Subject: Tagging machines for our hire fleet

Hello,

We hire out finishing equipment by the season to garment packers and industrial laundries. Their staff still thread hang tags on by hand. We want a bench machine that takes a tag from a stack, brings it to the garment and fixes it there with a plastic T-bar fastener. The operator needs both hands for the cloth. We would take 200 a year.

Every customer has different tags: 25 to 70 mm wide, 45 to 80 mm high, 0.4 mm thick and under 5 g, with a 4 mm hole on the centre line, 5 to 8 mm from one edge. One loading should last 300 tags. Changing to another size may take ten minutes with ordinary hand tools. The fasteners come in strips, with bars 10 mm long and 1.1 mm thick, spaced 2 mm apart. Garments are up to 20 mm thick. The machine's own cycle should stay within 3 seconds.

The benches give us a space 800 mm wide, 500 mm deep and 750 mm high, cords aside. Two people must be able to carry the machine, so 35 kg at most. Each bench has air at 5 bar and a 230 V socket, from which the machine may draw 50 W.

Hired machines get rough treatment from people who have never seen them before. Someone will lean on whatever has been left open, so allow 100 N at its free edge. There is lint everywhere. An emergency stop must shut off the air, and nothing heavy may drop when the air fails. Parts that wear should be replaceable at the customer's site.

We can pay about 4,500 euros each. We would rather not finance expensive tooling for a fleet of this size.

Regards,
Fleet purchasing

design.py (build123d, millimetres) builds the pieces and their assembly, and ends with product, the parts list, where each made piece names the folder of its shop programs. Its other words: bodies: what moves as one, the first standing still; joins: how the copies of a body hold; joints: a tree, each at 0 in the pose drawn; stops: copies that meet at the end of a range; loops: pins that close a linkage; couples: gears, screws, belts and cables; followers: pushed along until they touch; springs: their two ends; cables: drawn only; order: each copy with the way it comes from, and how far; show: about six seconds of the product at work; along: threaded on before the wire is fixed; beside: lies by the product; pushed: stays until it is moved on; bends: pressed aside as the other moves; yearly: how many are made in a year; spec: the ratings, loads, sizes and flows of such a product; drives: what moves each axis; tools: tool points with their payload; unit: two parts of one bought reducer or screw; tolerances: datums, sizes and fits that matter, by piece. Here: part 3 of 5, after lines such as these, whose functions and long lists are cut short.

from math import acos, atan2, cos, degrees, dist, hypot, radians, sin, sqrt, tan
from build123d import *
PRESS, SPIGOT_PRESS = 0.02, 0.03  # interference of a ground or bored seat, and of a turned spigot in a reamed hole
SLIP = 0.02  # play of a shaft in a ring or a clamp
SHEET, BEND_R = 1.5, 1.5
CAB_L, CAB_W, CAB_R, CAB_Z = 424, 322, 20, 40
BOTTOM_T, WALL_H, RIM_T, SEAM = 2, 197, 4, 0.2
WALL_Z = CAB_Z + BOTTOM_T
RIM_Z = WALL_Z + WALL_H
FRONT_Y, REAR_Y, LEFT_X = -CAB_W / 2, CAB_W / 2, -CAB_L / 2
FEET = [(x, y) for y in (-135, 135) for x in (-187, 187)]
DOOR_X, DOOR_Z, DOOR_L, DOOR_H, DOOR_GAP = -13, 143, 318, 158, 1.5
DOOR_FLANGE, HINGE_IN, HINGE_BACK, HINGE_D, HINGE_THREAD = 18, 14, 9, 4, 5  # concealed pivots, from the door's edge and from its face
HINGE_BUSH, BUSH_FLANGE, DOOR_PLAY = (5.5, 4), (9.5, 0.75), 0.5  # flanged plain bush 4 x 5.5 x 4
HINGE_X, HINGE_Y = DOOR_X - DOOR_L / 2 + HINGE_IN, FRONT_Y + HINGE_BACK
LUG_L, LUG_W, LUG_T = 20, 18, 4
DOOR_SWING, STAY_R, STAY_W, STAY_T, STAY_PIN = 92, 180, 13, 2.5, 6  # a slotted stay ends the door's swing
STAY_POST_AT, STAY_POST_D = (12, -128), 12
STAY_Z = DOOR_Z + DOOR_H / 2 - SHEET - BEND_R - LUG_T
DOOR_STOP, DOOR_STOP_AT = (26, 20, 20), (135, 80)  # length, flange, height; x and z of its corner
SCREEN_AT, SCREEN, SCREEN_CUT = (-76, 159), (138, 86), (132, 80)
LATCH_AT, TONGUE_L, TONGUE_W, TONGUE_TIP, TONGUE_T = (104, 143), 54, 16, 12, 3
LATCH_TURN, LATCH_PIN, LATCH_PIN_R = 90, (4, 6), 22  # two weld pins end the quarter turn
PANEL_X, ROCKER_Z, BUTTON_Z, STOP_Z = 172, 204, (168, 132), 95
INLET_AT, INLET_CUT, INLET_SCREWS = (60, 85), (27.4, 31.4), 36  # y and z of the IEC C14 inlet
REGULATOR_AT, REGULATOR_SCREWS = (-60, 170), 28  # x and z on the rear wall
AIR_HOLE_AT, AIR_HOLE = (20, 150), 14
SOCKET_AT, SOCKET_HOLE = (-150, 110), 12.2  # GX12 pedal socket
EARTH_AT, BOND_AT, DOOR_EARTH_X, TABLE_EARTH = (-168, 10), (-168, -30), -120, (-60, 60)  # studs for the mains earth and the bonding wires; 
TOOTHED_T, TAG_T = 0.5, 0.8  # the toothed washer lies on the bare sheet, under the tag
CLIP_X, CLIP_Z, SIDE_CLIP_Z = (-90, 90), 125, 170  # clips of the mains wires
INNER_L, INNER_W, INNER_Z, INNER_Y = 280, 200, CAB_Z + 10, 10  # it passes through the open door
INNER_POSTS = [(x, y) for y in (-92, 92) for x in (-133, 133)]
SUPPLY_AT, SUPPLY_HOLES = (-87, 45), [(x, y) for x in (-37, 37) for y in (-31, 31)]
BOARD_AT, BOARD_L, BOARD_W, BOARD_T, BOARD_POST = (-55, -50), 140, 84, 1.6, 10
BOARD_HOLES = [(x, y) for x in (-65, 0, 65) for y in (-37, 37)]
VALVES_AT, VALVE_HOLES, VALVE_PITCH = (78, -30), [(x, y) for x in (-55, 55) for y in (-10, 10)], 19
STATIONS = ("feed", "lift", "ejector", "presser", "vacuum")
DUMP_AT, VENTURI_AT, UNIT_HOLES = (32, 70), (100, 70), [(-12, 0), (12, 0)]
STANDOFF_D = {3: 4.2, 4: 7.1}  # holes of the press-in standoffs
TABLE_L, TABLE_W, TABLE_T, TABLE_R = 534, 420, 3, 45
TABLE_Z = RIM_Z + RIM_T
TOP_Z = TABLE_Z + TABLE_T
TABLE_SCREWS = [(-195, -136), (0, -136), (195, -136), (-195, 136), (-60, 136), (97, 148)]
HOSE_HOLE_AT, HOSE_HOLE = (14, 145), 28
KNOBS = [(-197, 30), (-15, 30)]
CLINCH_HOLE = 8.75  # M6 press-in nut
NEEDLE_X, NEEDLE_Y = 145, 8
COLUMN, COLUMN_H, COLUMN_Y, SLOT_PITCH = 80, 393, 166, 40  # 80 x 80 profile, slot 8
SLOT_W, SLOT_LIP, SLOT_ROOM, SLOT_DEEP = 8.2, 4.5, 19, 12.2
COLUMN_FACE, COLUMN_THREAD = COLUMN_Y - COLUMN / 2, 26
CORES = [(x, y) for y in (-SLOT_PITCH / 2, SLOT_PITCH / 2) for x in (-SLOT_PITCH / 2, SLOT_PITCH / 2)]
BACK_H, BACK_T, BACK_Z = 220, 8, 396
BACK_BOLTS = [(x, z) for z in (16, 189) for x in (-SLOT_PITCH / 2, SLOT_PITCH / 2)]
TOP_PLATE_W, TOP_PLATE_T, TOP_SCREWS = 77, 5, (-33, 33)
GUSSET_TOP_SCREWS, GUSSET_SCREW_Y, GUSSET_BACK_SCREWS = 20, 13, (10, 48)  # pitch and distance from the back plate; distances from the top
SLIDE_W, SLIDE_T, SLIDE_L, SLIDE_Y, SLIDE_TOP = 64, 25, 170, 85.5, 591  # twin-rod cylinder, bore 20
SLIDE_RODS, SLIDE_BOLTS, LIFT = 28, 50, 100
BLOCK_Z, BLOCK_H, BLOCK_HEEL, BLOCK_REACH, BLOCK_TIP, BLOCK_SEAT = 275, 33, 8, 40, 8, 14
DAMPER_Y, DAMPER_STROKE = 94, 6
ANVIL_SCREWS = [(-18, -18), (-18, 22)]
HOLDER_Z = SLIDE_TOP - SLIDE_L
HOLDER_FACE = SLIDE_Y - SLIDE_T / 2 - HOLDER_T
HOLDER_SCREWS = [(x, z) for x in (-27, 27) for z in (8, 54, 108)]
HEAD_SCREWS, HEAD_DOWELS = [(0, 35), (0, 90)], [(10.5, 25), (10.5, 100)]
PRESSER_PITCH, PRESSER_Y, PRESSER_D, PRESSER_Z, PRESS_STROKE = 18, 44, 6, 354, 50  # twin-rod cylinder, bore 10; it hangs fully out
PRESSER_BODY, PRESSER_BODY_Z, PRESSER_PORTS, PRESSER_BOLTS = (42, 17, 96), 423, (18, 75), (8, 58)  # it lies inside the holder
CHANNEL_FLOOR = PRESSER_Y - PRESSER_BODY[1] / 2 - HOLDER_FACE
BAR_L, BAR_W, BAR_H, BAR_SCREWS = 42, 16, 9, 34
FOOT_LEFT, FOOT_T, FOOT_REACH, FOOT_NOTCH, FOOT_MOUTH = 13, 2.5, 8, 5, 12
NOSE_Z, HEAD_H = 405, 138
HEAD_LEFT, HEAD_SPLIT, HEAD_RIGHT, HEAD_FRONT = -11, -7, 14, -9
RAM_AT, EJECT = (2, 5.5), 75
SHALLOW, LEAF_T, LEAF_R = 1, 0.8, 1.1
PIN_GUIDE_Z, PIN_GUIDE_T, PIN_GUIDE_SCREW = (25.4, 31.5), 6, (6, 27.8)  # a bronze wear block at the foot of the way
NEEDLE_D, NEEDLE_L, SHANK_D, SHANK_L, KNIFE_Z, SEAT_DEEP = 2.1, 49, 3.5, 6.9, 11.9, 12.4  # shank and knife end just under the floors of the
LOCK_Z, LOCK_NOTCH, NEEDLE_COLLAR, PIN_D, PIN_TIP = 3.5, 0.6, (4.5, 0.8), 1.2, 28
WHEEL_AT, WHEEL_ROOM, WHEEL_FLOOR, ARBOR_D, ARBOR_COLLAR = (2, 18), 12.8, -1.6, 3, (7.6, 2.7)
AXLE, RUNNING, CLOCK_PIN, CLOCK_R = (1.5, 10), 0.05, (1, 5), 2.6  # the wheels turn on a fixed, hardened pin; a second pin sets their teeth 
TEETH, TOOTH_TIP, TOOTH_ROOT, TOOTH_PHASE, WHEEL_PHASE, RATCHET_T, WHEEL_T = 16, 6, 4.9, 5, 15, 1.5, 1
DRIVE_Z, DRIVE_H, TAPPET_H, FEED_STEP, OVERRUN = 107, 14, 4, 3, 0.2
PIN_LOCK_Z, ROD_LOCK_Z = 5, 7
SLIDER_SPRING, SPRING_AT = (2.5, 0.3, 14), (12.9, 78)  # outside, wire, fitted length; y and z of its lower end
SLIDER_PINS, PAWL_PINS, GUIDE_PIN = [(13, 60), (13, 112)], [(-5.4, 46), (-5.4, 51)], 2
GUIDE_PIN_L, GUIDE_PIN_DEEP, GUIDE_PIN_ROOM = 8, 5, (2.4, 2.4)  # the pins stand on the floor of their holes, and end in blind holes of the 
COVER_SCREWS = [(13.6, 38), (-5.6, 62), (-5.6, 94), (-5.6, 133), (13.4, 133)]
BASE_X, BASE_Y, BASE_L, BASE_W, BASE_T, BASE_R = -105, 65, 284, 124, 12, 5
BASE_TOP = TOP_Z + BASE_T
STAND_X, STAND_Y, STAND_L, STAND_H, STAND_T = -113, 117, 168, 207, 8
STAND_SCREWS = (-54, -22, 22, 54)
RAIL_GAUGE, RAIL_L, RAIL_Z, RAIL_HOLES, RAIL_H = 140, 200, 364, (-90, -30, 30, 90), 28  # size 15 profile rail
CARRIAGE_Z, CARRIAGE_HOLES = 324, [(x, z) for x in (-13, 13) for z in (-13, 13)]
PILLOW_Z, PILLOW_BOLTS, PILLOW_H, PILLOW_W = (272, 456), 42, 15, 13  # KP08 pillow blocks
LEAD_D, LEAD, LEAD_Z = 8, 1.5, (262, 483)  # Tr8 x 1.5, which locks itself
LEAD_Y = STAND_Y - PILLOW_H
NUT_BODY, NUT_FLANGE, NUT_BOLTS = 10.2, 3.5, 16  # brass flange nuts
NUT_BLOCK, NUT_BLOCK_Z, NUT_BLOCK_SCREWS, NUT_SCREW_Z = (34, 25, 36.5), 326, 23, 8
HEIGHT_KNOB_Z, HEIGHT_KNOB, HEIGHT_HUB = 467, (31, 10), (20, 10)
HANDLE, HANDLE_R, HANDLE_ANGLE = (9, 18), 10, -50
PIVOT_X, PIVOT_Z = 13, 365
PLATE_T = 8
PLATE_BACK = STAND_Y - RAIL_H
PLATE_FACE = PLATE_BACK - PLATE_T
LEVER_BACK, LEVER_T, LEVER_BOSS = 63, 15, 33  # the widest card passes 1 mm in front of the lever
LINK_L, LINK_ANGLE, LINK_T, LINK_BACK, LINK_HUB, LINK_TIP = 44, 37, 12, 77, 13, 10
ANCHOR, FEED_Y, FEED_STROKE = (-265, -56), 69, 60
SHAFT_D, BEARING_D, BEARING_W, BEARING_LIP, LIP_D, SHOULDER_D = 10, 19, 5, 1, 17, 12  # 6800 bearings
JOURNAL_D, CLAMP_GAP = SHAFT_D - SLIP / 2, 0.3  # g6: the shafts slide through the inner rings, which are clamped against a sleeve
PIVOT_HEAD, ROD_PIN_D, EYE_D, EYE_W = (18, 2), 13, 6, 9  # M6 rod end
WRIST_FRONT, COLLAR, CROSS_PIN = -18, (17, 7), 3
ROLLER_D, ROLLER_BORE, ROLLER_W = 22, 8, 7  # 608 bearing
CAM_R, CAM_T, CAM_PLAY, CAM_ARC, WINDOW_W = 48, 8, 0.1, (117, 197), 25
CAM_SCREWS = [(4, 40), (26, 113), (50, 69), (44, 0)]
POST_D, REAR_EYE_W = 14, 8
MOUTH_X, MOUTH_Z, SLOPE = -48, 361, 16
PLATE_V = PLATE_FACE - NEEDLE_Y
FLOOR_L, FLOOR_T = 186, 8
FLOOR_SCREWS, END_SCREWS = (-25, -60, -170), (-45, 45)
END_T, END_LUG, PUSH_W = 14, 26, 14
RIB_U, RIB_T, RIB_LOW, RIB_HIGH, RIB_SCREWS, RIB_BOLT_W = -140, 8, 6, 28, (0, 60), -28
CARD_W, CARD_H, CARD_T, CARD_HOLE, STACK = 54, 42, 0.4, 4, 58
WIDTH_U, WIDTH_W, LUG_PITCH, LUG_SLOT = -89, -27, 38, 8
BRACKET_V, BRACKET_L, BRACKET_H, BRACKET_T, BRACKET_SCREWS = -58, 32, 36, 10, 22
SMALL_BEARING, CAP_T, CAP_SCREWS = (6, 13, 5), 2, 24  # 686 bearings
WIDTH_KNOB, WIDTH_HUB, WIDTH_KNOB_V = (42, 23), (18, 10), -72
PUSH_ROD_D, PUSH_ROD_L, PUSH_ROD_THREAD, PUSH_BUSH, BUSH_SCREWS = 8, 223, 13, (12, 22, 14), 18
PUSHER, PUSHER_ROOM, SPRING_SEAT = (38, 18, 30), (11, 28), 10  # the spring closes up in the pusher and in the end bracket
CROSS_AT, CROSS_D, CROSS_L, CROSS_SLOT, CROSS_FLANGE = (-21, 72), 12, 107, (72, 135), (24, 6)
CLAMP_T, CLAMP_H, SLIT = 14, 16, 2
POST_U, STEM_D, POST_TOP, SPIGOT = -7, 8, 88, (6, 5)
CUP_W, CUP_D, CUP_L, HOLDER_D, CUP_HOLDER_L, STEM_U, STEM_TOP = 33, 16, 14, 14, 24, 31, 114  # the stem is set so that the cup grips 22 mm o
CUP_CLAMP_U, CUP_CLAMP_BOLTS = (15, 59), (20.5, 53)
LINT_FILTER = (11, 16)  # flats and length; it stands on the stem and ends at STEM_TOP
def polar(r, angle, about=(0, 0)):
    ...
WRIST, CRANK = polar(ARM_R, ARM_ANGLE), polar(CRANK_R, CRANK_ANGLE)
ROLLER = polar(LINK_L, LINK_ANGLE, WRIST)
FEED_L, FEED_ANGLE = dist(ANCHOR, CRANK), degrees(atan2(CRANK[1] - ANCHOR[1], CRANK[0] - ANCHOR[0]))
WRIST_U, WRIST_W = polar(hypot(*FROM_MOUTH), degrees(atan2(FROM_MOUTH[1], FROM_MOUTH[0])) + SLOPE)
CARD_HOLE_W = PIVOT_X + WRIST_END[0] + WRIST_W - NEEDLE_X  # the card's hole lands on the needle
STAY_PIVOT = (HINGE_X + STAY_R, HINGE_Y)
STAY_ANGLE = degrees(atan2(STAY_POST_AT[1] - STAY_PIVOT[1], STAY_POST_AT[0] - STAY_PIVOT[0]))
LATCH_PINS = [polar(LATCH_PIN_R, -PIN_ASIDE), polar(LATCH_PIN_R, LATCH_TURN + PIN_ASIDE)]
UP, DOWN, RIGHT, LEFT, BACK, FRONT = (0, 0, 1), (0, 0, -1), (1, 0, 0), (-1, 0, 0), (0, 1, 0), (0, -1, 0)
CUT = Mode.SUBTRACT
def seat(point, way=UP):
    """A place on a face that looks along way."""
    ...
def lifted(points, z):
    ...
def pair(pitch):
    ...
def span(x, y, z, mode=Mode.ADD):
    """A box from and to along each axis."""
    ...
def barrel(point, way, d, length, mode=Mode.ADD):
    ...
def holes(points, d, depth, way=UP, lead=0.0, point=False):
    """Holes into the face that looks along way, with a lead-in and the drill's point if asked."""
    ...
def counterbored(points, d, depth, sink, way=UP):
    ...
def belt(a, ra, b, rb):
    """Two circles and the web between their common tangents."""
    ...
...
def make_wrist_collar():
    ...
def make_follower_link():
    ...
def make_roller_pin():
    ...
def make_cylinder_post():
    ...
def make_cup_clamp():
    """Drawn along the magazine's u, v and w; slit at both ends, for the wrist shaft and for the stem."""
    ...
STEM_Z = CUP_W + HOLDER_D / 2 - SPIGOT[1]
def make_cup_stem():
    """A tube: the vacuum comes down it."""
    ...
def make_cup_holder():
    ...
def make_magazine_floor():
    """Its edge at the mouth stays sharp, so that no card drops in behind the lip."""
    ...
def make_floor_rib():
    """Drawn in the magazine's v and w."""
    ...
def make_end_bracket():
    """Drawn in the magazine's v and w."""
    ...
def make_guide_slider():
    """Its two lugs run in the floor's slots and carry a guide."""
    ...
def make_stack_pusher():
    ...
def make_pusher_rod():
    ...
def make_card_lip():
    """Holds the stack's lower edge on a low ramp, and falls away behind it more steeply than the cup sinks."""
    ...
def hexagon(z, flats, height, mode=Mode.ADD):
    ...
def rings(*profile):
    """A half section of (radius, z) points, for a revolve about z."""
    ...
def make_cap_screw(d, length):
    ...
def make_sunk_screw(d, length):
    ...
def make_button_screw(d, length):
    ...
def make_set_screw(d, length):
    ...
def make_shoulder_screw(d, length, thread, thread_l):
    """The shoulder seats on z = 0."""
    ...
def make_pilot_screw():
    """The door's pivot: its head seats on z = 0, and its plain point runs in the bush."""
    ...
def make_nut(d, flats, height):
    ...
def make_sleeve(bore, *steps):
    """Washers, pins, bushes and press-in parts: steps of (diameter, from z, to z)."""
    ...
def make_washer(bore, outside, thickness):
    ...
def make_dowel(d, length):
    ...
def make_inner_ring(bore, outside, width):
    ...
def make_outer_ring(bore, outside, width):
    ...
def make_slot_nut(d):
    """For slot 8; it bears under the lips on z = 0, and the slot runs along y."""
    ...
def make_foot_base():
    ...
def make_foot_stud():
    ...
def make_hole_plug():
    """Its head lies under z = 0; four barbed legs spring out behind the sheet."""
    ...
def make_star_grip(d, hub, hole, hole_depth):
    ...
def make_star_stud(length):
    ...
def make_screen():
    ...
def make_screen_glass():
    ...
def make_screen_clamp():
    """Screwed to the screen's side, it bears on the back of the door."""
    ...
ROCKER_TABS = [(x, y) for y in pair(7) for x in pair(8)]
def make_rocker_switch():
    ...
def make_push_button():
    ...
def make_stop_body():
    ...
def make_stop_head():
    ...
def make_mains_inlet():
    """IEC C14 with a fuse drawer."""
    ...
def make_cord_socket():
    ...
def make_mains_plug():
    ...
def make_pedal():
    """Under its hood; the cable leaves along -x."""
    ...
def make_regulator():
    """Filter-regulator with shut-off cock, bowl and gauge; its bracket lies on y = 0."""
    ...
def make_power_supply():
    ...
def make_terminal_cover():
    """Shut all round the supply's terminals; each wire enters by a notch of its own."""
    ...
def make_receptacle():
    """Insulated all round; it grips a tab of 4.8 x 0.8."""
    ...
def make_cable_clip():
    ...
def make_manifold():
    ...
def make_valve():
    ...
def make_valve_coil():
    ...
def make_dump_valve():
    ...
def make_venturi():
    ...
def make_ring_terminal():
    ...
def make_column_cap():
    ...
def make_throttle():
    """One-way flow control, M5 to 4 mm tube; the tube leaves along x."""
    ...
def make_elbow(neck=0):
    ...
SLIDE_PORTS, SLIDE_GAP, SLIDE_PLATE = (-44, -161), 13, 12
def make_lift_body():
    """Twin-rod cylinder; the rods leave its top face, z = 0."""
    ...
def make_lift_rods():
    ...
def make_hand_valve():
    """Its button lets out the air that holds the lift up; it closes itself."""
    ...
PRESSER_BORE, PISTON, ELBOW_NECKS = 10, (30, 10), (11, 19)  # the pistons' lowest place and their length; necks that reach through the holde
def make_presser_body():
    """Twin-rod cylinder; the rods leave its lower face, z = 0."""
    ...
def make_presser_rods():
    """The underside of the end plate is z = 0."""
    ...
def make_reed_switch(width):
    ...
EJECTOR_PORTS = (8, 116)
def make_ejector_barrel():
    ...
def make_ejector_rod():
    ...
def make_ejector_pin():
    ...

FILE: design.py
def make_needle():
    """Hollow, slotted toward +x, with its point ground at a slant; a bevelled knife on its shank cuts the T-bar from the runner."""
    bore = PIN_D + 0.2
    with BuildPart() as needle:
        barrel((0, 0, 0), UP, SHANK_D, KNIFE_Z)
        barrel((0, 0, 0), DOWN, *NEEDLE_COLLAR)  # bears on the nose, and takes the thrust
        barrel((0, 0, 0), DOWN, NEEDLE_D, NEEDLE_L)
        holes([(0, 0, SHANK_L)], bore, NEEDLE_L + SHANK_L, lead=0.3)
        span((0, SHANK_D), pair(0.6), (-NEEDLE_L, SHANK_L), CUT)
        span((-SHANK_D, LOCK_NOTCH - SHANK_D / 2), pair(SHANK_D), [LOCK_Z + z for z in pair(3)], CUT)  # the lock screw's notch turns the slot the right way
        with BuildSketch(Plane.XZ):
            Polygon((-bore / 2, SHANK_L), (SHANK_D, SHANK_L), (SHANK_D, KNIFE_Z + 1), (-SHANK_D, KNIFE_Z + 1), (-SHANK_D, KNIFE_Z - 5), (-bore / 2, KNIFE_Z), align=None)
            Polygon((-NEEDLE_D / 2 + 0.2, -NEEDLE_L), (NEEDLE_D, -NEEDLE_L), (NEEDLE_D, 9 - NEEDLE_L), align=None)
        extrude(amount=NEEDLE_D, both=True, mode=CUT)
    return needle.part


def make_damper_body():
    with BuildPart() as body:
        barrel((0, 0, -37), UP, 8, 45)
        holes([(0, 0, 8)], 3, 16)
    return body.part


def make_damper_plunger():
    return make_sleeve(0, (2.9, -2, 8 + DAMPER_STROKE), (6.6, 8 + DAMPER_STROKE, 18))


def rail_section(play):
    side = [(7.5 + play, -play), (7.5 + play, 6.8), (5.5 + play, 8.7), (5.5 + play, 10.2), (7.5 + play, 12), (7.5 + play, 14.2 + play), (6.7, 15 + play)]
    with BuildSketch(Plane.XZ) as section:
        Polygon(*side, *[(-x, z) for x, z in side[::-1]], align=None)
    return section.sketch


def make_rail():
    with BuildPart() as rail:
        extrude(rail_section(0), amount=RAIL_L / 2, both=True)
        holes([(0, y, 15) for y in RAIL_HOLES], 4.5, 15)
        holes([(0, y, 15) for y in RAIL_HOLES], 7.5, 5.3)
    return rail.part


CARTRIDGE_END, CARTRIDGE_SCREWS = -45, [(x, 13) for x in pair(24)]


def make_carriage():
    with BuildPart() as carriage:
        span(pair(34), pair(39.4), (4.3, RAIL_H))
        span(pair(33), (0, 30.7), (4.3, RAIL_H - 1))
        extrude(rail_section(0.05), amount=50, both=True, mode=CUT)
        holes(lifted(CARRIAGE_HOLES, RAIL_H), 4, 5)
        holes([(x, -19.7, z) for x, z in CARTRIDGE_SCREWS], 3, 6, FRONT)
    return carriage.part


def make_oil_cartridge():
    with BuildPart() as cap:
        span(pair(33), (CARTRIDGE_END, -19.7), (4.3, RAIL_H - 1))
        extrude(rail_section(0.05), amount=50, both=True, mode=CUT)
        counterbored([(x, CARTRIDGE_END, z) for x, z in CARTRIDGE_SCREWS], 3, 26, 4.5, FRONT)
    return cap.part


def make_pillow_block():
    with BuildPart() as block:
        with BuildSketch(Plane.XZ) as outline:
            Rectangle(55, 5, align=(Align.CENTER, Align.MIN))
            Rectangle(25, PILLOW_H, align=(Align.CENTER, Align.MIN))
            with Locations((0, PILLOW_H)):
                Circle(12.5)
                Circle(6.6, mode=CUT)
            fillet(nearest(outline, (12.5, 5), (-12.5, 5)), 3)
        extrude(amount=PILLOW_W / 2, both=True)
        holes([(x, 0, 5) for x in pair(PILLOW_BOLTS)], 4.8, 5)
    return block.part


def make_pillow_ring():
    with BuildPart() as ring:
        barrel((0, 0, -PILLOW_W / 2), UP, 13, PILLOW_W + 4)
        barrel((0, 0, -PILLOW_W / 2), UP, LEAD_D, PILLOW_W + 4, CUT)
        holes([(0, -6.5, PILLOW_W / 2 + 2)], 3, 5, FRONT)
    return ring.part


def make_height_screw():
    with BuildPart() as screw:
        revolve(turned((LEAD_D, LEAD_Z[1] - LEAD_Z[0]), lead=0.6), Axis.Z)
        span(pair(LEAD_D), (LEAD_D / 2 - 0.5, LEAD_D), (HEIGHT_KNOB_Z - LEAD_Z[0] + 1, LEAD_Z[1]), CUT)  # flat for the knob
    return screw.part


WIDTH_SCREW_V = BRACKET_V - BRACKET_T + SMALL_BEARING[2]


def make_width_screw():
    """Its near shoulder lies on z = 0."""
    journal = WIDTH_SCREW_V - WIDTH_KNOB_V + 19
    with BuildPart() as screw:
        revolve(turned((SMALL_BEARING[0], journal), (LEAD_D, PLATE_V - WIDTH_SCREW_V), (SMALL_BEARING[0], SMALL_BEARING[2])).moved(Pos(Z=-journal)), Axis.Z)
        span(pair(LEAD_D), (SMALL_BEARING[0] / 2 - 0.5, LEAD_D), (-journal, WIDTH_KNOB_V - WIDTH_SCREW_V - 1), CUT)
    return screw.part


def make_lead_nut():
    with BuildPart() as nut:
        barrel((0, 0, 0), UP, 22, NUT_FLANGE)
        barrel((0, 0, 0), DOWN, NUT_BODY, 10)
        barrel((0, 0, -10), UP, LEAD_D, 20, CUT)
        holes([(x, 0, NUT_FLANGE) for x in pair(NUT_BOLTS)], 3, NUT_FLANGE)
    return nut.part


FEED_PORTS, FEED_CAP = (20, 145), 21


def make_feed_barrel():
    """Its rear eye is the origin, the rod leaves along x."""
    with BuildPart() as body:
        with BuildSketch():
            belt((0, 0), 8, (12, 0), 7.5)
        extrude(amount=REAR_EYE_W / 2, both=True)
        for start, length, d in ((10, 20, FEED_CAP), (30, 3, 19), (33, 105, 17.3), (138, 14, FEED_CAP), (152, 17, 16)):
            barrel((start, 0, 0), RIGHT, d, length)
        with BuildSketch(Plane.YZ.offset(152)):
            RegularPolygon(11, 6, major_radius=False)  # the nose nut
        extrude(amount=6)
        for x in FEED_PORTS:
            span((x - 5, x + 5), (FEED_CAP / 2 - 1, FEED_CAP), pair(FEED_CAP), CUT)
        holes([(x, FEED_CAP / 2 - 1, 0) for x in FEED_PORTS], 5, 4.5, BACK)
        barrel((118 - FEED_STROKE, 0, 0), RIGHT, 16, FEED_STROKE + 20, CUT)
        barrel((130, 0, 0), RIGHT, 6.1, 40, CUT)
        holes([(0, 0, REAR_EYE_W / 2)], EYE_D + SLIP, REAR_EYE_W)
    return body.part


def make_feed_rod():
    with BuildPart() as rod:
        barrel((118, 0, 0), RIGHT, 15.8, 20)
        barrel((138, 0, 0), RIGHT, 6, FEED_L - 18 - 138)
    return rod.part


def make_rod_end():
    with BuildPart() as eye:
        Cylinder(9, 6.75)
        Cylinder(4.5, EYE_W)
        barrel((-30, 0, 0), RIGHT, 10, 19)
        span((-13, 0), pair(9), pair(6.75))
        holes([(0, 0, EYE_W / 2)], EYE_D + SLIP, EYE_W)
        holes([(-30, 0, 0)], 6, 13, LEFT)
    return eye.part


def make_pusher_bush():
    seat_d, flange, length = PUSH_BUSH
    with BuildPart() as bush:
        barrel((0, 0, 0), UP, seat_d - SLIP, END_T - SPRING_SEAT)
        barrel((0, 0, 0), DOWN, flange, length)
        holes([(0, 0, END_T)], PUSH_ROD_D + 0.15, END_T + length)
        holes([(v, 0, 0) for v in pair(BUSH_SCREWS)], 2.5, 7)
    return bush.part


def make_cup_fitting():
    with BuildPart() as fitting:
        barrel((0, 0, -4.5), UP, 5, 10.5)
        hexagon(0, 8, 1.5)
        holes([(0, 0, 6)], 2.2, 11)
    return fitting.part


def make_lint_filter():
    """Screwed into the cup's stem; the hose's elbow screws into its top."""
    flats, length = LINT_FILTER
    with BuildPart() as strainer:
        hexagon(0, flats, length)
        barrel((0, 0, 0), DOWN, 5, 4)
        holes([(0, 0, length)], 2.5, length + 4)
        holes([(0, 0, length)], 5, 5)
    return strainer.part


def make_suction_cup():
    r = CUP_D / 2
    with BuildPart() as cup:
        revolve(rings((2.5, 1.5), (r - 1, 1.5), (r - 1, 4), (r, 5.5), (r - 2.5, 7), (r, 8.5), (r - 2.5, 10.5), (r, CUP_L), (r - 1, CUP_L), (r - 3.7, 10.5), (r - 1.8, 8.5), (r - 3.7, 7), (2.5, 6)), Axis.Z)
    return cup.part


def make_cards(thickness):
    """Hang tags, hole down; drawn in the magazine's v and w."""
    with BuildPart() as cards:
        with BuildSketch():
            with Locations((0, 0.05)):
                Rectangle(CARD_W, CARD_H, align=(Align.CENTER, Align.MIN))
            with Locations((0, CARD_HOLE_W)):
                Circle(CARD_HOLE / 2, mode=CUT)
        extrude(amount=-thickness)
    return cards.part


# ---------------------------------------------------------------- Places
def frame(origin, x_dir, z_dir):
    return Plane(origin=origin, x_dir=x_dir, z_dir=z_dir).location


def facing(y, x=PIVOT_X, z=PIVOT_Z):
    """A piece drawn in x and z, with its back at y."""
    return frame((x, y, z), RIGHT, FRONT)


def across(u, v=0, w=0):
    """A piece drawn in the magazine's v and w, with its back at u."""
    return MAGAZINE * frame((u, v, w), BACK, RIGHT)


def sideways(x, y=0, z=0):
    """A piece drawn in the head's y and z, with its left side at x."""
    return HEAD * frame((x, y, z), BACK, RIGHT)


def seats(place, points, way=UP):
    return [place * seat(p, way) for p in points]


def point(place, x, y, z):
    return [round(c, 3) for c in (place * Pos(x, y, z)).position]


WORLD = Location()
MAGAZINE = Pos(MOUTH_X, NEEDLE_Y, MOUTH_Z) * Rot(0, SLOPE, 0)
HEAD = Pos(NEEDLE_X, NEEDLE_Y, NOSE_Z)
HOLDER = Pos(NEEDLE_X, HOLDER_FACE, HOLDER_Z)
SLIDE = Pos(NEEDLE_X, SLIDE_Y, SLIDE_TOP)
EJECTOR = HEAD * Pos(*RAM_AT, HEAD_H)
PRESSER, PRESSER_CYLINDER = Pos(NEEDLE_X, PRESSER_Y, PRESSER_Z), Pos(NEEDLE_X, PRESSER_Y, PRESSER_BODY_Z)
PRESSER_ELBOWS = [PRESSER_CYLINDER * frame((-PRESSER_BODY[0] / 2, 0, z), UP, LEFT) for z in PRESSER_PORTS]
PRESSER_SWITCH = PRESSER_CYLINDER * frame((0, PRESSER_BODY[1] / 2 - 4, PISTON[0] + PISTON[1] / 2 + PRESS_STROKE), DOWN, BACK)  # over the raised piston's magnet, with its lead downward
ARBOR = sideways(HEAD_SPLIT + RUNNING, *WHEEL_AT)
BACK_PLATE = facing(COLUMN_FACE, NEEDLE_X, BACK_Z)
TOP_PLATE = Pos(NEEDLE_X, COLUMN_FACE, BACK_Z + BACK_H)
BLOCK = Pos(NEEDLE_X, COLUMN_FACE, BLOCK_Z)
DAMPER = Pos(NEEDLE_X, DAMPER_Y, BLOCK_Z + BLOCK_H)
UPRIGHT = facing(STAND_Y + STAND_T, STAND_X, BASE_TOP)
PLATE = facing(PLATE_BACK)
LEVER = facing(LEVER_BACK)
LINK = facing(LINK_BACK) * Pos(*WRIST) * Rot(0, 0, LINK_ANGLE)
FEED = facing(FEED_Y) * Pos(*ANCHOR) * Rot(0, 0, FEED_ANGLE)
CUP_CLAMP, RETAINER = MAGAZINE * Pos(Z=WRIST_W), MAGAZINE * Pos(Z=CROSS_AT[1])
BRACKET = MAGAZINE * frame((WIDTH_U, BRACKET_V, WIDTH_W), RIGHT, FRONT)
WIDTH_KNOB_AT = MAGAZINE * frame((WIDTH_U, WIDTH_KNOB_V, WIDTH_W), RIGHT, FRONT)
INNER = Pos(0, INNER_Y, INNER_Z)
BOARD = INNER * Pos(*BOARD_AT, BOARD_POST)
VALVES = INNER * Pos(*VALVES_AT, SHEET)
VALVE_X = {name: VALVE_PITCH * (k - 2) for k, name in enumerate(STATIONS)}
SCREEN_PLACE = facing(FRONT_Y, *SCREEN_AT)
SCREEN_SIDES = [SCREEN_PLACE * frame((side * (SCREEN_CUT[0] / 2 - 0.3), 0, -10), DOWN, (side, 0, 0)) for side in (-1, 1)]
LATCH = facing(FRONT_Y, *LATCH_AT)
INLET = frame((LEFT_X, *INLET_AT), FRONT, LEFT)
SOCKET = Pos(SOCKET_AT[0], REAR_Y, SOCKET_AT[1]) * Rot(-90, 0, 0)
DOOR_EDGES = [Location((HINGE_X, HINGE_Y, DOOR_Z - DOOR_H / 2)), Location((HINGE_X, HINGE_Y, DOOR_Z + DOOR_H / 2), (0, 180, 0))]
PIVOT_LUGS = [*[edge * Pos(Z=-BUSH_FLANGE[1] - play) for edge, play in zip(DOOR_EDGES, (0, DOOR_PLAY))], Location((*STAY_PIVOT, STAY_Z), (0, 180, 0))]
EARTHS = [(Pos(*EARTH_AT, CAB_Z) * Rot(0, 0, 90), BOTTOM_T), (Pos(DOOR_EARTH_X, HINGE_Y + 1, DOOR_Z - DOOR_H / 2), SHEET), (Pos(*BOND_AT, CAB_Z), BOTTOM_T),
          (frame((*TABLE_EARTH, TOP_Z), LEFT, DOWN), TABLE_T)]  # mains earth, door, bonding, table
ROCKER = facing(FRONT_Y, PANEL_X, ROCKER_Z)
MAINS_TABS = [*[INLET * frame((x, 5.4, -20), BACK, DOWN) for x in (-7, 0, 7)], *[ROCKER * frame((x, y, -14), RIGHT, DOWN) for x, y in ROCKER_TABS]]  # live, earth, neutral; the switch's two poles out, and in

CLIPS = [*[frame((x, REAR_Y - SHEET, CLIP_Z), RIGHT, FRONT) for x in CLIP_X], frame((CAB_L / 2 - SHEET, 0, SIDE_CLIP_Z), FRONT, LEFT)]
RAIL_X = [STAND_X + x for x in pair(RAIL_GAUGE)]
BOSS_FACE = LEVER_BACK - LEVER_BOSS
ARM_BEARINGS = [facing(PLATE_FACE), facing(PLATE_FACE - PIVOT_JOURNAL + BEARING_W), facing(LEVER_BACK - BEARING_LIP) * Pos(*WRIST), facing(BOSS_FACE + BEARING_W) * Pos(*WRIST)]
WIDTH_BEARINGS = [MAGAZINE * seat((WIDTH_U, WIDTH_SCREW_V, WIDTH_W), FRONT), MAGAZINE * seat((WIDTH_U, PLATE_V, WIDTH_W), BACK)]
PUSH_ROD_END = -STACK - 1 - PUSH_ROD_L
KNOB_WASHER, LIFT_SWITCHES, FEED_SWITCHES = 3, (-50, -150), (68, 126)
PEDAL_AT, PLUG_AT = (-40, 310), (-250, 260)

if __name__ == "__main__":
    cap = {size: make_cap_screw(*size) for size in [(2.5, 6), (2.5, 10), (2.5, 16), (3, 4), (3, 6), (3, 8), (3, 10), (3, 16), (3, 20), (3, 25), (3, 40), (4, 8), (4, 10), (4, 12), (4, 14), (4, 16), (4, 20), (4, 50),
                                                    (5, 12), (5, 16), (6, 25), (8, 20), (8, 25)]}
    sunk = {size: make_sunk_screw(*size) for size in [(3, 12), (3, 20), (4, 8), (4, 12), (4, 16), (5, 16), (6, 20)]}
    grub = {size: make_set_screw(*size) for size in [(3, 3), (3, 4), (3, 5), (4, 4), (4, 6)]}
    foot_base, foot_stud, foot_nut, lug = make_foot_base(), make_foot_stud(), make_nut(10, 16, 8.4), make_hinge_lug()
    pilot_screw, stay_screw = make_pilot_screw(), make_shoulder_screw(STAY_PIN, 3, HINGE_THREAD, LUG_T)
    hinge_bush = make_sleeve(HINGE_D + RUNNING, (BUSH_FLANGE[0], -BUSH_FLANGE[1], 0), (HINGE_BUSH[0] + 2 * PRESS, 0, HINGE_BUSH[1] - BUSH_FLANGE[1]))
    weld_nut, weld_pin, hole_plug = make_nut(10, 17, 8), make_sleeve(0, (LATCH_PIN[0], 0, LATCH_PIN[1])), make_hole_plug()
    plate_post, board_post, toothed_washer = make_washer(4, STANDOFF_D[4], 10), make_washer(3, STANDOFF_D[3], BOARD_POST), make_washer(4.3, 8, TOOTHED_T)
    stud, tag, earth_nut, small_nut, thin_nut = make_sleeve(0, (4, 0, 10)), make_ring_terminal(), make_nut(4, 7, 3.2), make_nut(3, 5.5, 2.4), make_nut(6, 10, 3)
    button, panel_nut, screen_clamp = make_push_button(), make_nut(16, 19, 3), make_screen_clamp()
    valve, valve_coil, clinch = make_valve(), make_valve_coil(), make_sleeve(6, (CLINCH_HOLE, -0.9, 0), (11, 0, 4))
    grip, knob_stud, knob_washer = make_star_grip(32, 15, 7, 12), make_star_stud(25), make_washer(6.4, 30, KNOB_WASHER)
    slot_nut, small_slot_nut, bolt_washer, washer_6, wide_washer = make_slot_nut(8), make_slot_nut(6), make_washer(8.4, 16, 1.6), make_washer(6.4, 12, 1.6), make_washer(3.2, 9, 0.8)
    throttle, elbow, groove_switch, barrel_switch = make_throttle(), make_elbow(), make_reed_switch(4), make_reed_switch(5)
    dowel, guide_pin = make_dowel(3, 10), make_dowel(GUIDE_PIN, GUIDE_PIN_L)
    receptacle, clip, slider = make_receptacle(), make_cable_clip(), make_guide_slider()
    rail, carriage, cartridge, pillow, pillow_ring, lead_nut = make_rail(), make_carriage(), make_oil_cartridge(), make_pillow_block(), make_pillow_ring(), make_lead_nut()
    arm_inner, arm_outer = make_inner_ring(SHAFT_D, BEARING_D, BEARING_W), make_outer_ring(SHAFT_D, BEARING_D, BEARING_W)
    small_inner, small_outer = make_inner_ring(*SMALL_BEARING), make_outer_ring(*SMALL_BEARING)

    assembly = Compound(children=[
        Pos(Z=CAB_Z) * make_cabinet_bottom(),  # Cabinet bottom-1
        Pos(Z=WALL_Z) * make_cabinet_wall(),  # Cabinet wall-1
        Pos(Z=RIM_Z) * make_cabinet_rim(),  # Cabinet rim-1
        *[p * Pos(Z=-LUG_T) * lug for p in PIVOT_LUGS],  # Hinge lug
        Pos(*STAY_POST_AT, STAY_Z) * make_stay_post(),  # Stay post-1
        Pos(DOOR_STOP_AT[0], FRONT_Y + SHEET, DOOR_STOP_AT[1]) * make_door_stop(),  # Door stop-1
        *[Pos(x, y) * foot_base for x, y in FEET],  # Foot base
        *[Pos(x, y) * foot_stud for x, y in FEET],  # Foot stud
        *[Pos(x, y, CAB_Z - 8.4) * foot_nut for x, y in FEET],  # Foot nut
        *[Pos(x, y, WALL_Z) * weld_nut for x, y in FEET],  # Foot weld nut
        Pos(DOOR_X, FRONT_Y, DOOR_Z) * make_door(),  # Door-1
        *[p * hinge_bush for p in DOOR_EDGES],  # Hinge bush
        *[p * seat((0, 0, -LUG_T), DOWN) * pilot_screw for p in PIVOT_LUGS[:2]],  # Hinge screw
        *[p * stay_screw for p in [PIVOT_LUGS[2], seat((*STAY_POST_AT, STAY_Z), DOWN)]],  # Stay screw
        Pos(*STAY_PIVOT, STAY_Z - 3) * Rot(0, 0, STAY_ANGLE) * make_door_stay(),  # Door stay-1
        SCREEN_PLACE * make_screen(),  # Touchscreen-1
        SCREEN_PLACE * Pos(Z=2.5) * make_screen_glass(),  # Touchscreen glass-1
        *[p * screen_clamp for p in SCREEN_SIDES],  # Screen clamp
        *[p * Pos(Z=5) * cap[3, 10] for p in SCREEN_SIDES],  # Screen screw
        LATCH * Pos(Z=1.6) * Rot(0, 0, 12) * make_star_grip(32, 15, 7, 12),  # Door knob-1
        LATCH * Pos(Z=1.6) * make_star_stud(12),  # Door knob stud-1
        LATCH * make_washer(6.4, 12, 1.6),  # Latch washer-1
        LATCH * Pos(Z=-SHEET - 0.5) * make_washer(6.4, 12, 0.5),  # Latch wave washer-1
        LATCH * Pos(Z=-SHEET - 0.5 - TONGUE_T) * make_latch_tongue(),  # Latch tongue-1
        LATCH * Pos(Z=-SHEET - 3.5 - TONGUE_T) * thin_nut,  # Latch nut-1
        *[p * weld_pin for p in seats(LATCH, lifted(LATCH_PINS, -SHEET), DOWN)],  # Latch stop pin
        *[p * stud for p, sheet in EARTHS],  # Earth stud
        *[p * Pos(Z=sheet) * toothed_washer for p, sheet in EARTHS],  # Earth toothed washer
        *[p * Pos(Z=sheet + TOOTHED_T) * tag for p, sheet in EARTHS],  # Earth tag
        *[p * Pos(Z=sheet + TOOTHED_T + TAG_T) * earth_nut for p, sheet in EARTHS],  # Earth nut
        ROCKER * make_rocker_switch(),  # Mains switch-1
        *[facing(FRONT_Y, PANEL_X, z) * button for z in BUTTON_Z],  # Push button
        facing(FRONT_Y, PANEL_X, STOP_Z) * make_stop_body(),  # Stop button-1
        facing(FRONT_Y, PANEL_X, STOP_Z) * make_stop_head(),  # Stop button head-1
        *[facing(FRONT_Y + SHEET + 3, PANEL_X, z) * panel_nut for z in (*BUTTON_Z, STOP_Z)],  # Panel nut
        INLET * make_mains_inlet(),  # Mains inlet-1
        *[INLET * Pos(x, 0, 3) * cap[3, 8] for x in pair(INLET_SCREWS)],  # Inlet screw
        *[INLET * Pos(x, 0, -SHEET - 2.4) * Rot(0, 0, 30) * small_nut for x in pair(INLET_SCREWS)],  # Inlet nut
        *[p * receptacle for p in MAINS_TABS],  # Flat receptacle
        *[p * clip for p in CLIPS],  # Cable clip
        INLET * make_cord_socket(),  # Cord socket-1
        Pos(*PLUG_AT, 18) * Rot(0, -90, 0) * Rot(0, 0, 90) * make_mains_plug(),  # Mains plug-1
        SOCKET * make_sleeve(0, (12, -12, 0), (15, 0, 2), (11, 2, 7)),  # Pedal socket-1
        SOCKET * Pos(Z=-SHEET - 3) * make_nut(12, 15, 3),  # Pedal socket nut-1
        SOCKET * make_sleeve(0, (15, 7, 15), (12, 15, 34)),  # Pedal plug-1
        Pos(*PEDAL_AT) * make_pedal(),  # Pedal-1
        Pos(REGULATOR_AT[0], REAR_Y, REGULATOR_AT[1]) * make_regulator(),  # Filter regulator-1
        *[seat((REGULATOR_AT[0] + x, REAR_Y - SHEET, REGULATOR_AT[1]), FRONT) * cap[4, 8] for x in pair(REGULATOR_SCREWS)],  # Regulator screw
        seat((AIR_HOLE_AT[0], REAR_Y, AIR_HOLE_AT[1]), BACK) * make_sleeve(10, (AIR_HOLE, -5, 0), (18, 0, 1.5)),  # Air line bush-1
        *[Pos(x, y + INNER_Y, CAB_Z) * plate_post for x, y in INNER_POSTS],  # Plate standoff
        INNER * make_inner_plate(),  # Inner plate-1
        *[p * cap[4, 8] for p in seats(INNER, lifted(INNER_POSTS, SHEET))],  # Inner plate screw
        INNER * Pos(*SUPPLY_AT, SHEET) * make_power_supply(),  # Power supply-1
        INNER * Pos(*SUPPLY_AT, SHEET) * make_terminal_cover(),  # Terminal cover-1
        *[p * cap[3, 4] for p in seats(INNER * Pos(*SUPPLY_AT), lifted(SUPPLY_HOLES, 0), DOWN)],  # Supply screw
        *[BOARD * Pos(x, y, -BOARD_POST) * board_post for x, y in BOARD_HOLES],  # Board standoff
        BOARD * make_controller_board(),  # Controller board-1
        *[p * cap[3, 6] for p in seats(BOARD, lifted(BOARD_HOLES, BOARD_T))],  # Board screw
        VALVES * make_manifold(),  # Valve manifold-1
        *[VALVES * Pos(x, 0, 22) * valve for x in VALVE_X.values()],  # Valve
        *[VALVES * Pos(x, 0, 22) * valve_coil for x in VALVE_X.values()],  # Valve coil
        INNER * Pos(*DUMP_AT, SHEET) * make_dump_valve(),  # Dump valve-1
        INNER * Pos(*VENTURI_AT, SHEET) * make_venturi(),  # Vacuum generator-1
        *[p * cap[4, 8] for at, spots in ((VALVES_AT, VALVE_HOLES), (DUMP_AT, UNIT_HOLES), (VENTURI_AT, UNIT_HOLES)) for p in seats(INNER * Pos(*at), lifted(spots, 0), DOWN)],  # Valve screw

        Pos(Z=TABLE_Z) * make_table(),  # Table-1
        *[p * sunk[4, 8] for p in seats(WORLD, lifted(TABLE_SCREWS, TOP_Z))],  # Table screw
        *[p * clinch for p in seats(WORLD, lifted(KNOBS, TABLE_Z), DOWN)],  # Table nut
        Pos(*HOSE_HOLE_AT, TOP_Z) * make_sleeve(HOSE_HOLE - 4, (HOSE_HOLE, -TABLE_T, 0), (HOSE_HOLE + 3, 0, 1.5)),  # Hose bush-1
        Pos(NEEDLE_X, COLUMN_Y, TOP_Z) * make_column(),  # Column-1
        *[seat((NEEDLE_X + x, COLUMN_Y + y, RIM_Z), DOWN) * cap[8, 25] for x, y in CORES],  # Column bolt
        *[Pos(NEEDLE_X + x, COLUMN_Y + y, CAB_Z) * hole_plug for x, y in CORES[:2]],  # Hole plug
        Pos(NEEDLE_X, COLUMN_Y, TOP_Z + COLUMN_H) * make_column_cap(),  # Column cap-1
        Pos(NEEDLE_X, NEEDLE_Y, TOP_Z) * make_anvil(),  # Anvil-1
        *[p * cap[5, 16] for p in seats(Pos(NEEDLE_X, NEEDLE_Y), lifted(ANVIL_SCREWS, TABLE_Z), DOWN)],  # Anvil screw
        BLOCK * make_stop_block(),  # Stop block-1
        *[facing(COLUMN_FACE + SLOT_LIP, NEEDLE_X + x, BLOCK_Z + BLOCK_H / 2) * small_slot_nut for x in pair(SLOT_PITCH)],  # Block slot nut
        *[p * cap[6, 25] for p in seats(BLOCK, [(x, -BLOCK_SEAT, BLOCK_H / 2) for x in pair(SLOT_PITCH)], FRONT)],  # Block bolt
        DAMPER * make_damper_body(),  # Shock absorber-1
        DAMPER * make_damper_plunger(),  # Shock absorber plunger-1
        DAMPER * make_nut(8, 13, 4),  # Shock absorber nut-1
        BACK_PLATE * make_back_plate(),  # Back plate-1
        *[BACK_PLATE * Pos(x, z, -SLOT_LIP) * slot_nut for x, z in BACK_BOLTS],  # Plate slot nut
        *[p * bolt_washer for p in seats(BACK_PLATE, lifted(BACK_BOLTS, BACK_T))],  # Plate washer
        *[p * cap[8, 20] for p in seats(BACK_PLATE, lifted(BACK_BOLTS, BACK_T + 1.6))],  # Plate bolt
        BACK_PLATE * Pos(0, BACK_H, BACK_T) * make_gusset(),  # Gusset-1
        *[p * sunk[6, 20] for p in seats(BACK_PLATE, [(0, BACK_H - z, 0) for z in GUSSET_BACK_SCREWS], DOWN)],  # Gusset back screw
        TOP_PLATE * make_top_plate(),  # Top plate-1
        *[p * sunk[3, 12] for p in seats(TOP_PLATE, [(x, -BACK_T / 2, TOP_PLATE_T) for x in TOP_SCREWS])],  # Top plate screw
        *[p * sunk[5, 16] for p in seats(TOP_PLATE, [(x, -BACK_T - GUSSET_SCREW_Y, TOP_PLATE_T) for x in pair(GUSSET_TOP_SCREWS)])],  # Gusset top screw
        *[p * cap[5, 12] for p in seats(TOP_PLATE, [(x, SLIDE_Y - COLUMN_FACE, TOP_PLATE_T) for x in pair(SLIDE_BOLTS)])],  # Lift screw
        SLIDE * make_lift_rods(),  # Lift cylinder rods-1
        SLIDE * make_lift_body(),  # Lift cylinder body-1
        *[SLIDE * frame((0, SLIDE_T / 2 - 4, z), UP, BACK) * groove_switch for z in LIFT_SWITCHES],  # Lift switch
        *[SLIDE * frame((-SLIDE_W / 2, 0, z), BACK, LEFT) * elbow for z in SLIDE_PORTS],  # Lift elbow
        SLIDE * seat((SLIDE_W / 2, 0, SLIDE_PORTS[0]), RIGHT) * make_hand_valve(),  # Hand valve-1

        HOLDER * make_head_holder(),  # Head holder-1
        *[p * cap[4, 50] for p in seats(HOLDER, [(x, 4.5, z) for x, z in HOLDER_SCREWS], FRONT)],  # Holder screw
        *[p * cap[4, 12] for p in seats(HOLDER, [(x, CHANNEL_FLOOR - 4.5, z) for x, z in HEAD_SCREWS], BACK)],  # Head screw
        *[p * dowel for p in seats(HOLDER, [(x, 6, z) for x, z in HEAD_DOWELS], FRONT)],  # Head dowel
        PRESSER_CYLINDER * make_presser_body(),  # Presser cylinder-1
        PRESSER * make_presser_rods(),  # Presser cylinder rods-1
        PRESSER_SWITCH * groove_switch,  # Presser switch-1
        *[p * cap[3, 20] for p in seats(PRESSER_CYLINDER, [(x, PRESSER_BODY[1] / 2 - 3, z) for x, z in PRESSER_SCREWS], BACK)],  # Presser screw
        PRESSER_ELBOWS[0] * make_elbow(ELBOW_NECKS[0]),  # Lower presser elbow-1
        PRESSER_ELBOWS[1] * make_elbow(ELBOW_NECKS[1]),  # Upper presser elbow-1
        Pos(NEEDLE_X, NEEDLE_Y, PRESSER_Z - FOOT_T) * make_presser_foot(),  # Presser foot-1
        *[PRESSER * seat((x, 0, -FOOT_T), DOWN) * sunk[3, 20] for x in pair(BAR_SCREWS)],  # Foot screw
        *[PRESSER * Pos(x, 0, BAR_H) * Rot(0, 0, 30) * small_nut for x in pair(BAR_SCREWS)],  # Presser nut
        HEAD * make_head_body(),  # Head body-1
        HEAD * make_head_cover(),  # Head cover-1
        *[p * cap[2.5, 6] for p in seats(HEAD, head_side(HEAD_LEFT + 2.5, COVER_SCREWS), LEFT)],  # Cover screw
        *[sideways(HEAD_SPLIT + SHALLOW + GUIDE_PIN_DEEP - GUIDE_PIN_L, y, z) * guide_pin for y, z in SLIDER_PINS + PAWL_PINS],  # Guide pin
        sideways(HEAD_SPLIT + 0.1) * make_feed_slider(),  # Feed slider-1
        HEAD * Pos(HEAD_SPLIT + SHALLOW / 2, *SPRING_AT) * make_slider_spring(),  # Slider spring-1
        sideways(HEAD_SPLIT + SHALLOW - LEAF_T) * make_check_pawl(),  # Check pawl-1
        ARBOR * make_dowel(*AXLE),  # Wheel axle-1
        ARBOR * make_wheel_arbor(),  # Wheel arbor-1
        ARBOR * Pos(Z=RUNNING) * make_ratchet(),  # Ratchet-1
        ARBOR * Pos(Z=ARBOR_L - RUNNING - WHEEL_T) * make_feed_wheel(),  # Feed wheel-1
        ARBOR * Pos(CLOCK_R, 0, (ARBOR_L - CLOCK_PIN[1]) / 2) * make_dowel(*CLOCK_PIN),  # Clocking pin-1
        sideways(-PIN_GUIDE_T / 2) * make_pin_guide(),  # Pin guide-1
        HEAD * seat((-PIN_GUIDE_T / 2, *PIN_GUIDE_SCREW), LEFT) * cap[2.5, 10],  # Pin guide screw-1
        HEAD * Pos(Z=DRIVE_Z) * make_drive_block(),  # Drive block-1
        HEAD * seat((RAM_AT[0] - 2 - 5, RAM_AT[1], DRIVE_Z + ROD_LOCK_Z), LEFT) * grub[3, 5],  # Rod set screw-1
        HEAD * make_ejector_pin(),  # Ejector pin-1
        HEAD * seat((-PIN_D / 2 - 5, 0, DRIVE_Z + PIN_LOCK_Z), LEFT) * grub[3, 5],  # Pin set screw-1
        HEAD * make_needle(),  # Needle-1
        HEAD * seat((LOCK_NOTCH - SHANK_D / 2 - 5, 0, LOCK_Z), LEFT) * grub[3, 5],  # Needle lock screw-1
        EJECTOR * make_ejector_barrel(),  # Ejector cylinder-1
        EJECTOR * make_ejector_rod(),  # Ejector rod-1
        *[EJECTOR * frame((0, -7, z), way, FRONT) * throttle for z, way in zip(EJECTOR_PORTS, (LEFT, DOWN))],  # Ejector throttle

        Pos(BASE_X, BASE_Y, TOP_Z) * make_feeder_base(),  # Feeder base-1
        *[Pos(x, y, BASE_TOP) * knob_washer for x, y in KNOBS],  # Knob washer
        *[Pos(x, y, BASE_TOP + KNOB_WASHER) * grip for x, y in KNOBS],  # Clamp knob
        *[Pos(x, y, BASE_TOP + KNOB_WASHER) * knob_stud for x, y in KNOBS],  # Clamp knob stud
        UPRIGHT * make_upright(),  # Upright-1
        *[seat((STAND_X + x, STAND_Y + STAND_T / 2, TOP_Z + 5), DOWN) * cap[4, 14] for x in STAND_SCREWS],  # Upright screw
        *[facing(STAND_Y, x, RAIL_Z) * rail for x in RAIL_X],  # Rail
        *[p * cap[4, 16] for p in seats(UPRIGHT, lifted(RAIL_SCREWS, STAND_T + 9.7))],  # Rail screw
        *[facing(STAND_Y, x, CARRIAGE_Z) * carriage for x in RAIL_X],  # Carriage
        *[facing(STAND_Y, x, CARRIAGE_Z) * cartridge for x in RAIL_X],  # Oil cartridge
        *[p * cap[3, 25] for x in RAIL_X for p in seats(facing(STAND_Y, x, CARRIAGE_Z), [(side, CARTRIDGE_END + 4.5, z) for side, z in CARTRIDGE_SCREWS], FRONT)],  # Cartridge screw
        *[facing(STAND_Y, STAND_X, z) * pillow for z in PILLOW_Z],  # Pillow block
        *[Pos(STAND_X, LEAD_Y, z) * pillow_ring for z in PILLOW_Z],  # Pillow block ring
        *[seat((STAND_X, LEAD_Y - LEAD_D / 2 - 3, z + PILLOW_W / 2 + 2), FRONT) * grub[3, 3] for z in PILLOW_Z],  # Ring set screw
        *[p * cap[4, 12] for p in seats(UPRIGHT, lifted(PILLOW_SCREWS, STAND_T + 5))],  # Pillow block screw
        Pos(STAND_X, LEAD_Y, LEAD_Z[0]) * make_height_screw(),  # Height screw-1
        Pos(STAND_X, LEAD_Y, NUT_BLOCK_Z + NUT_BLOCK[2]) * Rot(0, 0, 90) * lead_nut,  # Height nut-1
        Pos(STAND_X, LEAD_Y, NUT_BLOCK_Z) * make_nut_block(),  # Nut block-1
        *[seat((STAND_X, LEAD_Y + y, NUT_BLOCK_Z), DOWN) * cap[3, 40] for y in pair(NUT_BOLTS)],  # Height nut screw
        Pos(STAND_X, LEAD_Y, HEIGHT_KNOB_Z) * make_height_knob(),  # Height knob-1
        seat((STAND_X, LEAD_Y + LEAD_D / 2 + 5.5, HEIGHT_KNOB_Z + HEIGHT_HUB[1] / 2), BACK) * grub[4, 6],  # Height knob screw-1
        Pos(*polar(HANDLE_R, HANDLE_ANGLE, (STAND_X, LEAD_Y)), HEIGHT_KNOB_Z + HEIGHT_HUB[1] + HEIGHT_KNOB[1] - SPIGOT[1]) * make_crank_handle(),  # Crank handle-1

        PLATE * make_side_plate(),  # Side plate-1
        *[p * sunk[4, 12] for p in seats(PLATE, lifted(CARRIAGE_SCREWS, PLATE_T))],  # Carriage screw
        *[p * sunk[4, 16] for p in seats(PLATE, lifted(NUT_SCREWS, PLATE_T))],  # Nut block screw
        PLATE * Pos(Z=-CAM_T) * make_cam_plate(),  # Cam plate-1
        *[p * cap[4, 14] for p in seats(PLATE, lifted(CAM_SCREWS, -CAM_T), DOWN)],  # Cam screw
        facing(PLATE_FACE) * make_pivot_block(),  # Pivot block-1
        *[p * cap[4, 16] for p in seats(PLATE, lifted(PIVOT_SCREWS, 0), DOWN)],  # Pivot block screw
        *[p * dowel for p in seats(PLATE, lifted(PIVOT_DOWELS, PLATE_T - 4))],  # Pivot dowel
        *[p * arm_outer for p in ARM_BEARINGS],  # Arm bearing outer
        *[p * arm_inner for p in ARM_BEARINGS],  # Arm bearing inner
        facing(PLATE_FACE - BEARING_W) * make_pivot_spacer(),  # Pivot spacer-1
        facing(PLATE_FACE - BEARING_W) * make_pivot_sleeve(),  # Pivot sleeve-1
        facing(PLATE_FACE - CLAMP_GAP) * make_pivot_shaft(),  # Pivot shaft-1
        facing(PLATE_FACE + 1.6) * washer_6,  # Pivot washer-1
        facing(PLATE_FACE + 1.6) * Rot(180, 0, 0) * make_button_screw(6, 10),  # Pivot screw-1
        LEVER * make_lever(),  # Lever-1
        facing(LEVER_BACK - BEARING_LIP - BEARING_W) * Pos(*WRIST) * make_wrist_spacer(),  # Wrist spacer-1
        facing(LEVER_BACK - BEARING_LIP - BEARING_W) * Pos(*WRIST) * make_wrist_sleeve(),  # Wrist sleeve-1
        facing(FEED_Y + EYE_W / 2 + 0.1) * Pos(*CRANK) * make_rod_pin(),  # Rod pin-1

        *[LEVER * seat((*polar((ROD_PIN_D - SLIP) / 2 + 6, a, CRANK), LEVER_T / 2), (*polar(1, a), 0)) * grub[4, 6] for a in ROD_PIN_SCREWS],  # Rod pin set screw
        facing(FEED_Y + EYE_W / 2 + 0.9) * Pos(*CRANK) * wide_washer,  # Rod pin washer-1
        facing(FEED_Y + EYE_W / 2 + 0.9) * Pos(*CRANK) * Rot(180, 0, 0) * cap[3, 8],  # Rod pin screw-1
        LINK * make_wrist_shaft(),  # Wrist shaft-1
        LINK * make_follower_link(),  # Follower link-1
        LINK * seat((0, -12, LINK_T / 2), BACK) * make_dowel(CROSS_PIN, 24),  # Cross pin-1
        facing(BOSS_FACE) * Pos(*WRIST) * make_wrist_collar(),  # Wrist collar-1
        facing(BOSS_FACE) * Pos(*WRIST) * seat((JOURNAL_D / 2 + 4, 0, COLLAR[1] / 2 + 0.5), RIGHT) * grub[3, 4],  # Collar set screw-1
        facing(ROLLER_Y + ROLLER_W) * Pos(*ROLLER) * make_roller_pin(),  # Roller pin-1
        LINK * seat((LINK_L, (SLIP - SHAFT_D) / 2 - 4, LINK_T / 2), FRONT) * grub[4, 4],  # Link set screw-1
        facing(ROLLER_Y + ROLLER_W) * Pos(*ROLLER) * make_outer_ring(ROLLER_BORE, ROLLER_D, ROLLER_W),  # Roller outer-1
        facing(ROLLER_Y + ROLLER_W) * Pos(*ROLLER) * make_inner_ring(ROLLER_BORE, ROLLER_D, ROLLER_W),  # Roller inner-1
        facing(ROLLER_Y + ROLLER_W + 1) * Pos(*ROLLER) * make_washer(4.3, 12, 1),  # Roller washer-1
        facing(ROLLER_Y + ROLLER_W + 1) * Pos(*ROLLER) * Rot(180, 0, 0) * cap[4, 8],  # Roller screw-1
        CUP_CLAMP * make_cup_clamp(),  # Cup clamp-1
        CUP_CLAMP * Pos(CUP_CLAMP_BOLTS[1], 0, CLAMP_H / 2 - 4) * cap[4, 12],  # Shaft clamp screw-1
        CUP_CLAMP * seat((CUP_CLAMP_BOLTS[0], 3 - CLAMP_T / 2, 0), FRONT) * cap[4, 10],  # Stem clamp screw-1
        MAGAZINE * Pos(STEM_U, 0, STEM_Z) * make_cup_stem(),  # Cup stem-1
        MAGAZINE * Pos(STEM_U, 0, STEM_TOP - LINT_FILTER[1]) * make_lint_filter(),  # Lint filter-1
        MAGAZINE * Pos(STEM_U, 0, STEM_TOP) * elbow,  # Stem elbow-1
        MAGAZINE * frame((CUP_L, 0, CUP_W), DOWN, RIGHT) * make_cup_holder(),  # Cup holder-1
        MAGAZINE * seat((CUP_L, 0, CUP_W), LEFT) * make_cup_fitting(),  # Cup fitting-1
        MAGAZINE * seat((CUP_L, 0, CUP_W), LEFT) * make_suction_cup(),  # Suction cup-1
        FEED * make_feed_barrel(),  # Feed cylinder-1
        FEED * make_feed_rod(),  # Feed rod-1
        *[FEED * Pos(x, 0, 8.65) * barrel_switch for x in FEED_SWITCHES],  # Feed switch
        *[FEED * frame((x, FEED_CAP / 2 - 1, 0), way, BACK) * throttle for x, way in zip(FEED_PORTS, (DOWN, LEFT))],  # Feed throttle
        FEED * Pos(FEED_L, 0) * make_rod_end(),  # Rod end-1
        FEED * frame((FEED_L - 33, 0, 0), BACK, RIGHT) * thin_nut,  # Rod end nut-1
        facing(PLATE_FACE) * Pos(*ANCHOR) * make_cylinder_post(),  # Cylinder post-1
        facing(PLATE_FACE) * Pos(*ANCHOR) * make_shoulder_screw(EYE_D, 16.1, 5, 8),  # Cylinder pivot screw-1

        MAGAZINE * make_magazine_floor(),  # Magazine floor-1
        *[p * sunk[4, 16] for p in seats(PLATE, lifted(MAGAZINE_SCREWS, 0), DOWN)],  # Floor screw
        across(RIB_U - RIB_T / 2) * make_floor_rib(),  # Floor rib-1
        *[p * sunk[4, 16] for p in seats(MAGAZINE, [(RIB_U, v, 0) for v in RIB_SCREWS])],  # Rib screw
        across(-FLOOR_L - END_T) * make_end_bracket(),  # End bracket-1
        *[p * cap[4, 20] for p in seats(MAGAZINE, [(-FLOOR_L - END_T, v, -FLOOR_T / 2) for v in END_SCREWS], LEFT)],  # End screw
        across(-FLOOR_L - END_T, 0, PUSH_W) * make_pusher_bush(),  # Pusher bush-1
        *[across(-FLOOR_L - 3, v, PUSH_W) * cap[2.5, 16] for v in pair(BUSH_SCREWS)],  # Bush screw
        across(PUSH_ROD_END, 0, PUSH_W) * make_pusher_rod(),  # Pusher rod-1
        across(-FLOOR_L - SPRING_SEAT, 0, PUSH_W) * make_pusher_spring(),  # Pusher spring-1
        MAGAZINE * Pos(X=-STACK) * make_stack_pusher(),  # Stack pusher-1
        across(PUSH_ROD_END + 10, 0, PUSH_W) * Rot(180, 0, 10) * make_star_grip(38, 16, PUSH_ROD_D, 10),  # Pusher knob-1
        across(0) * make_card_lip(),  # Card lip-1
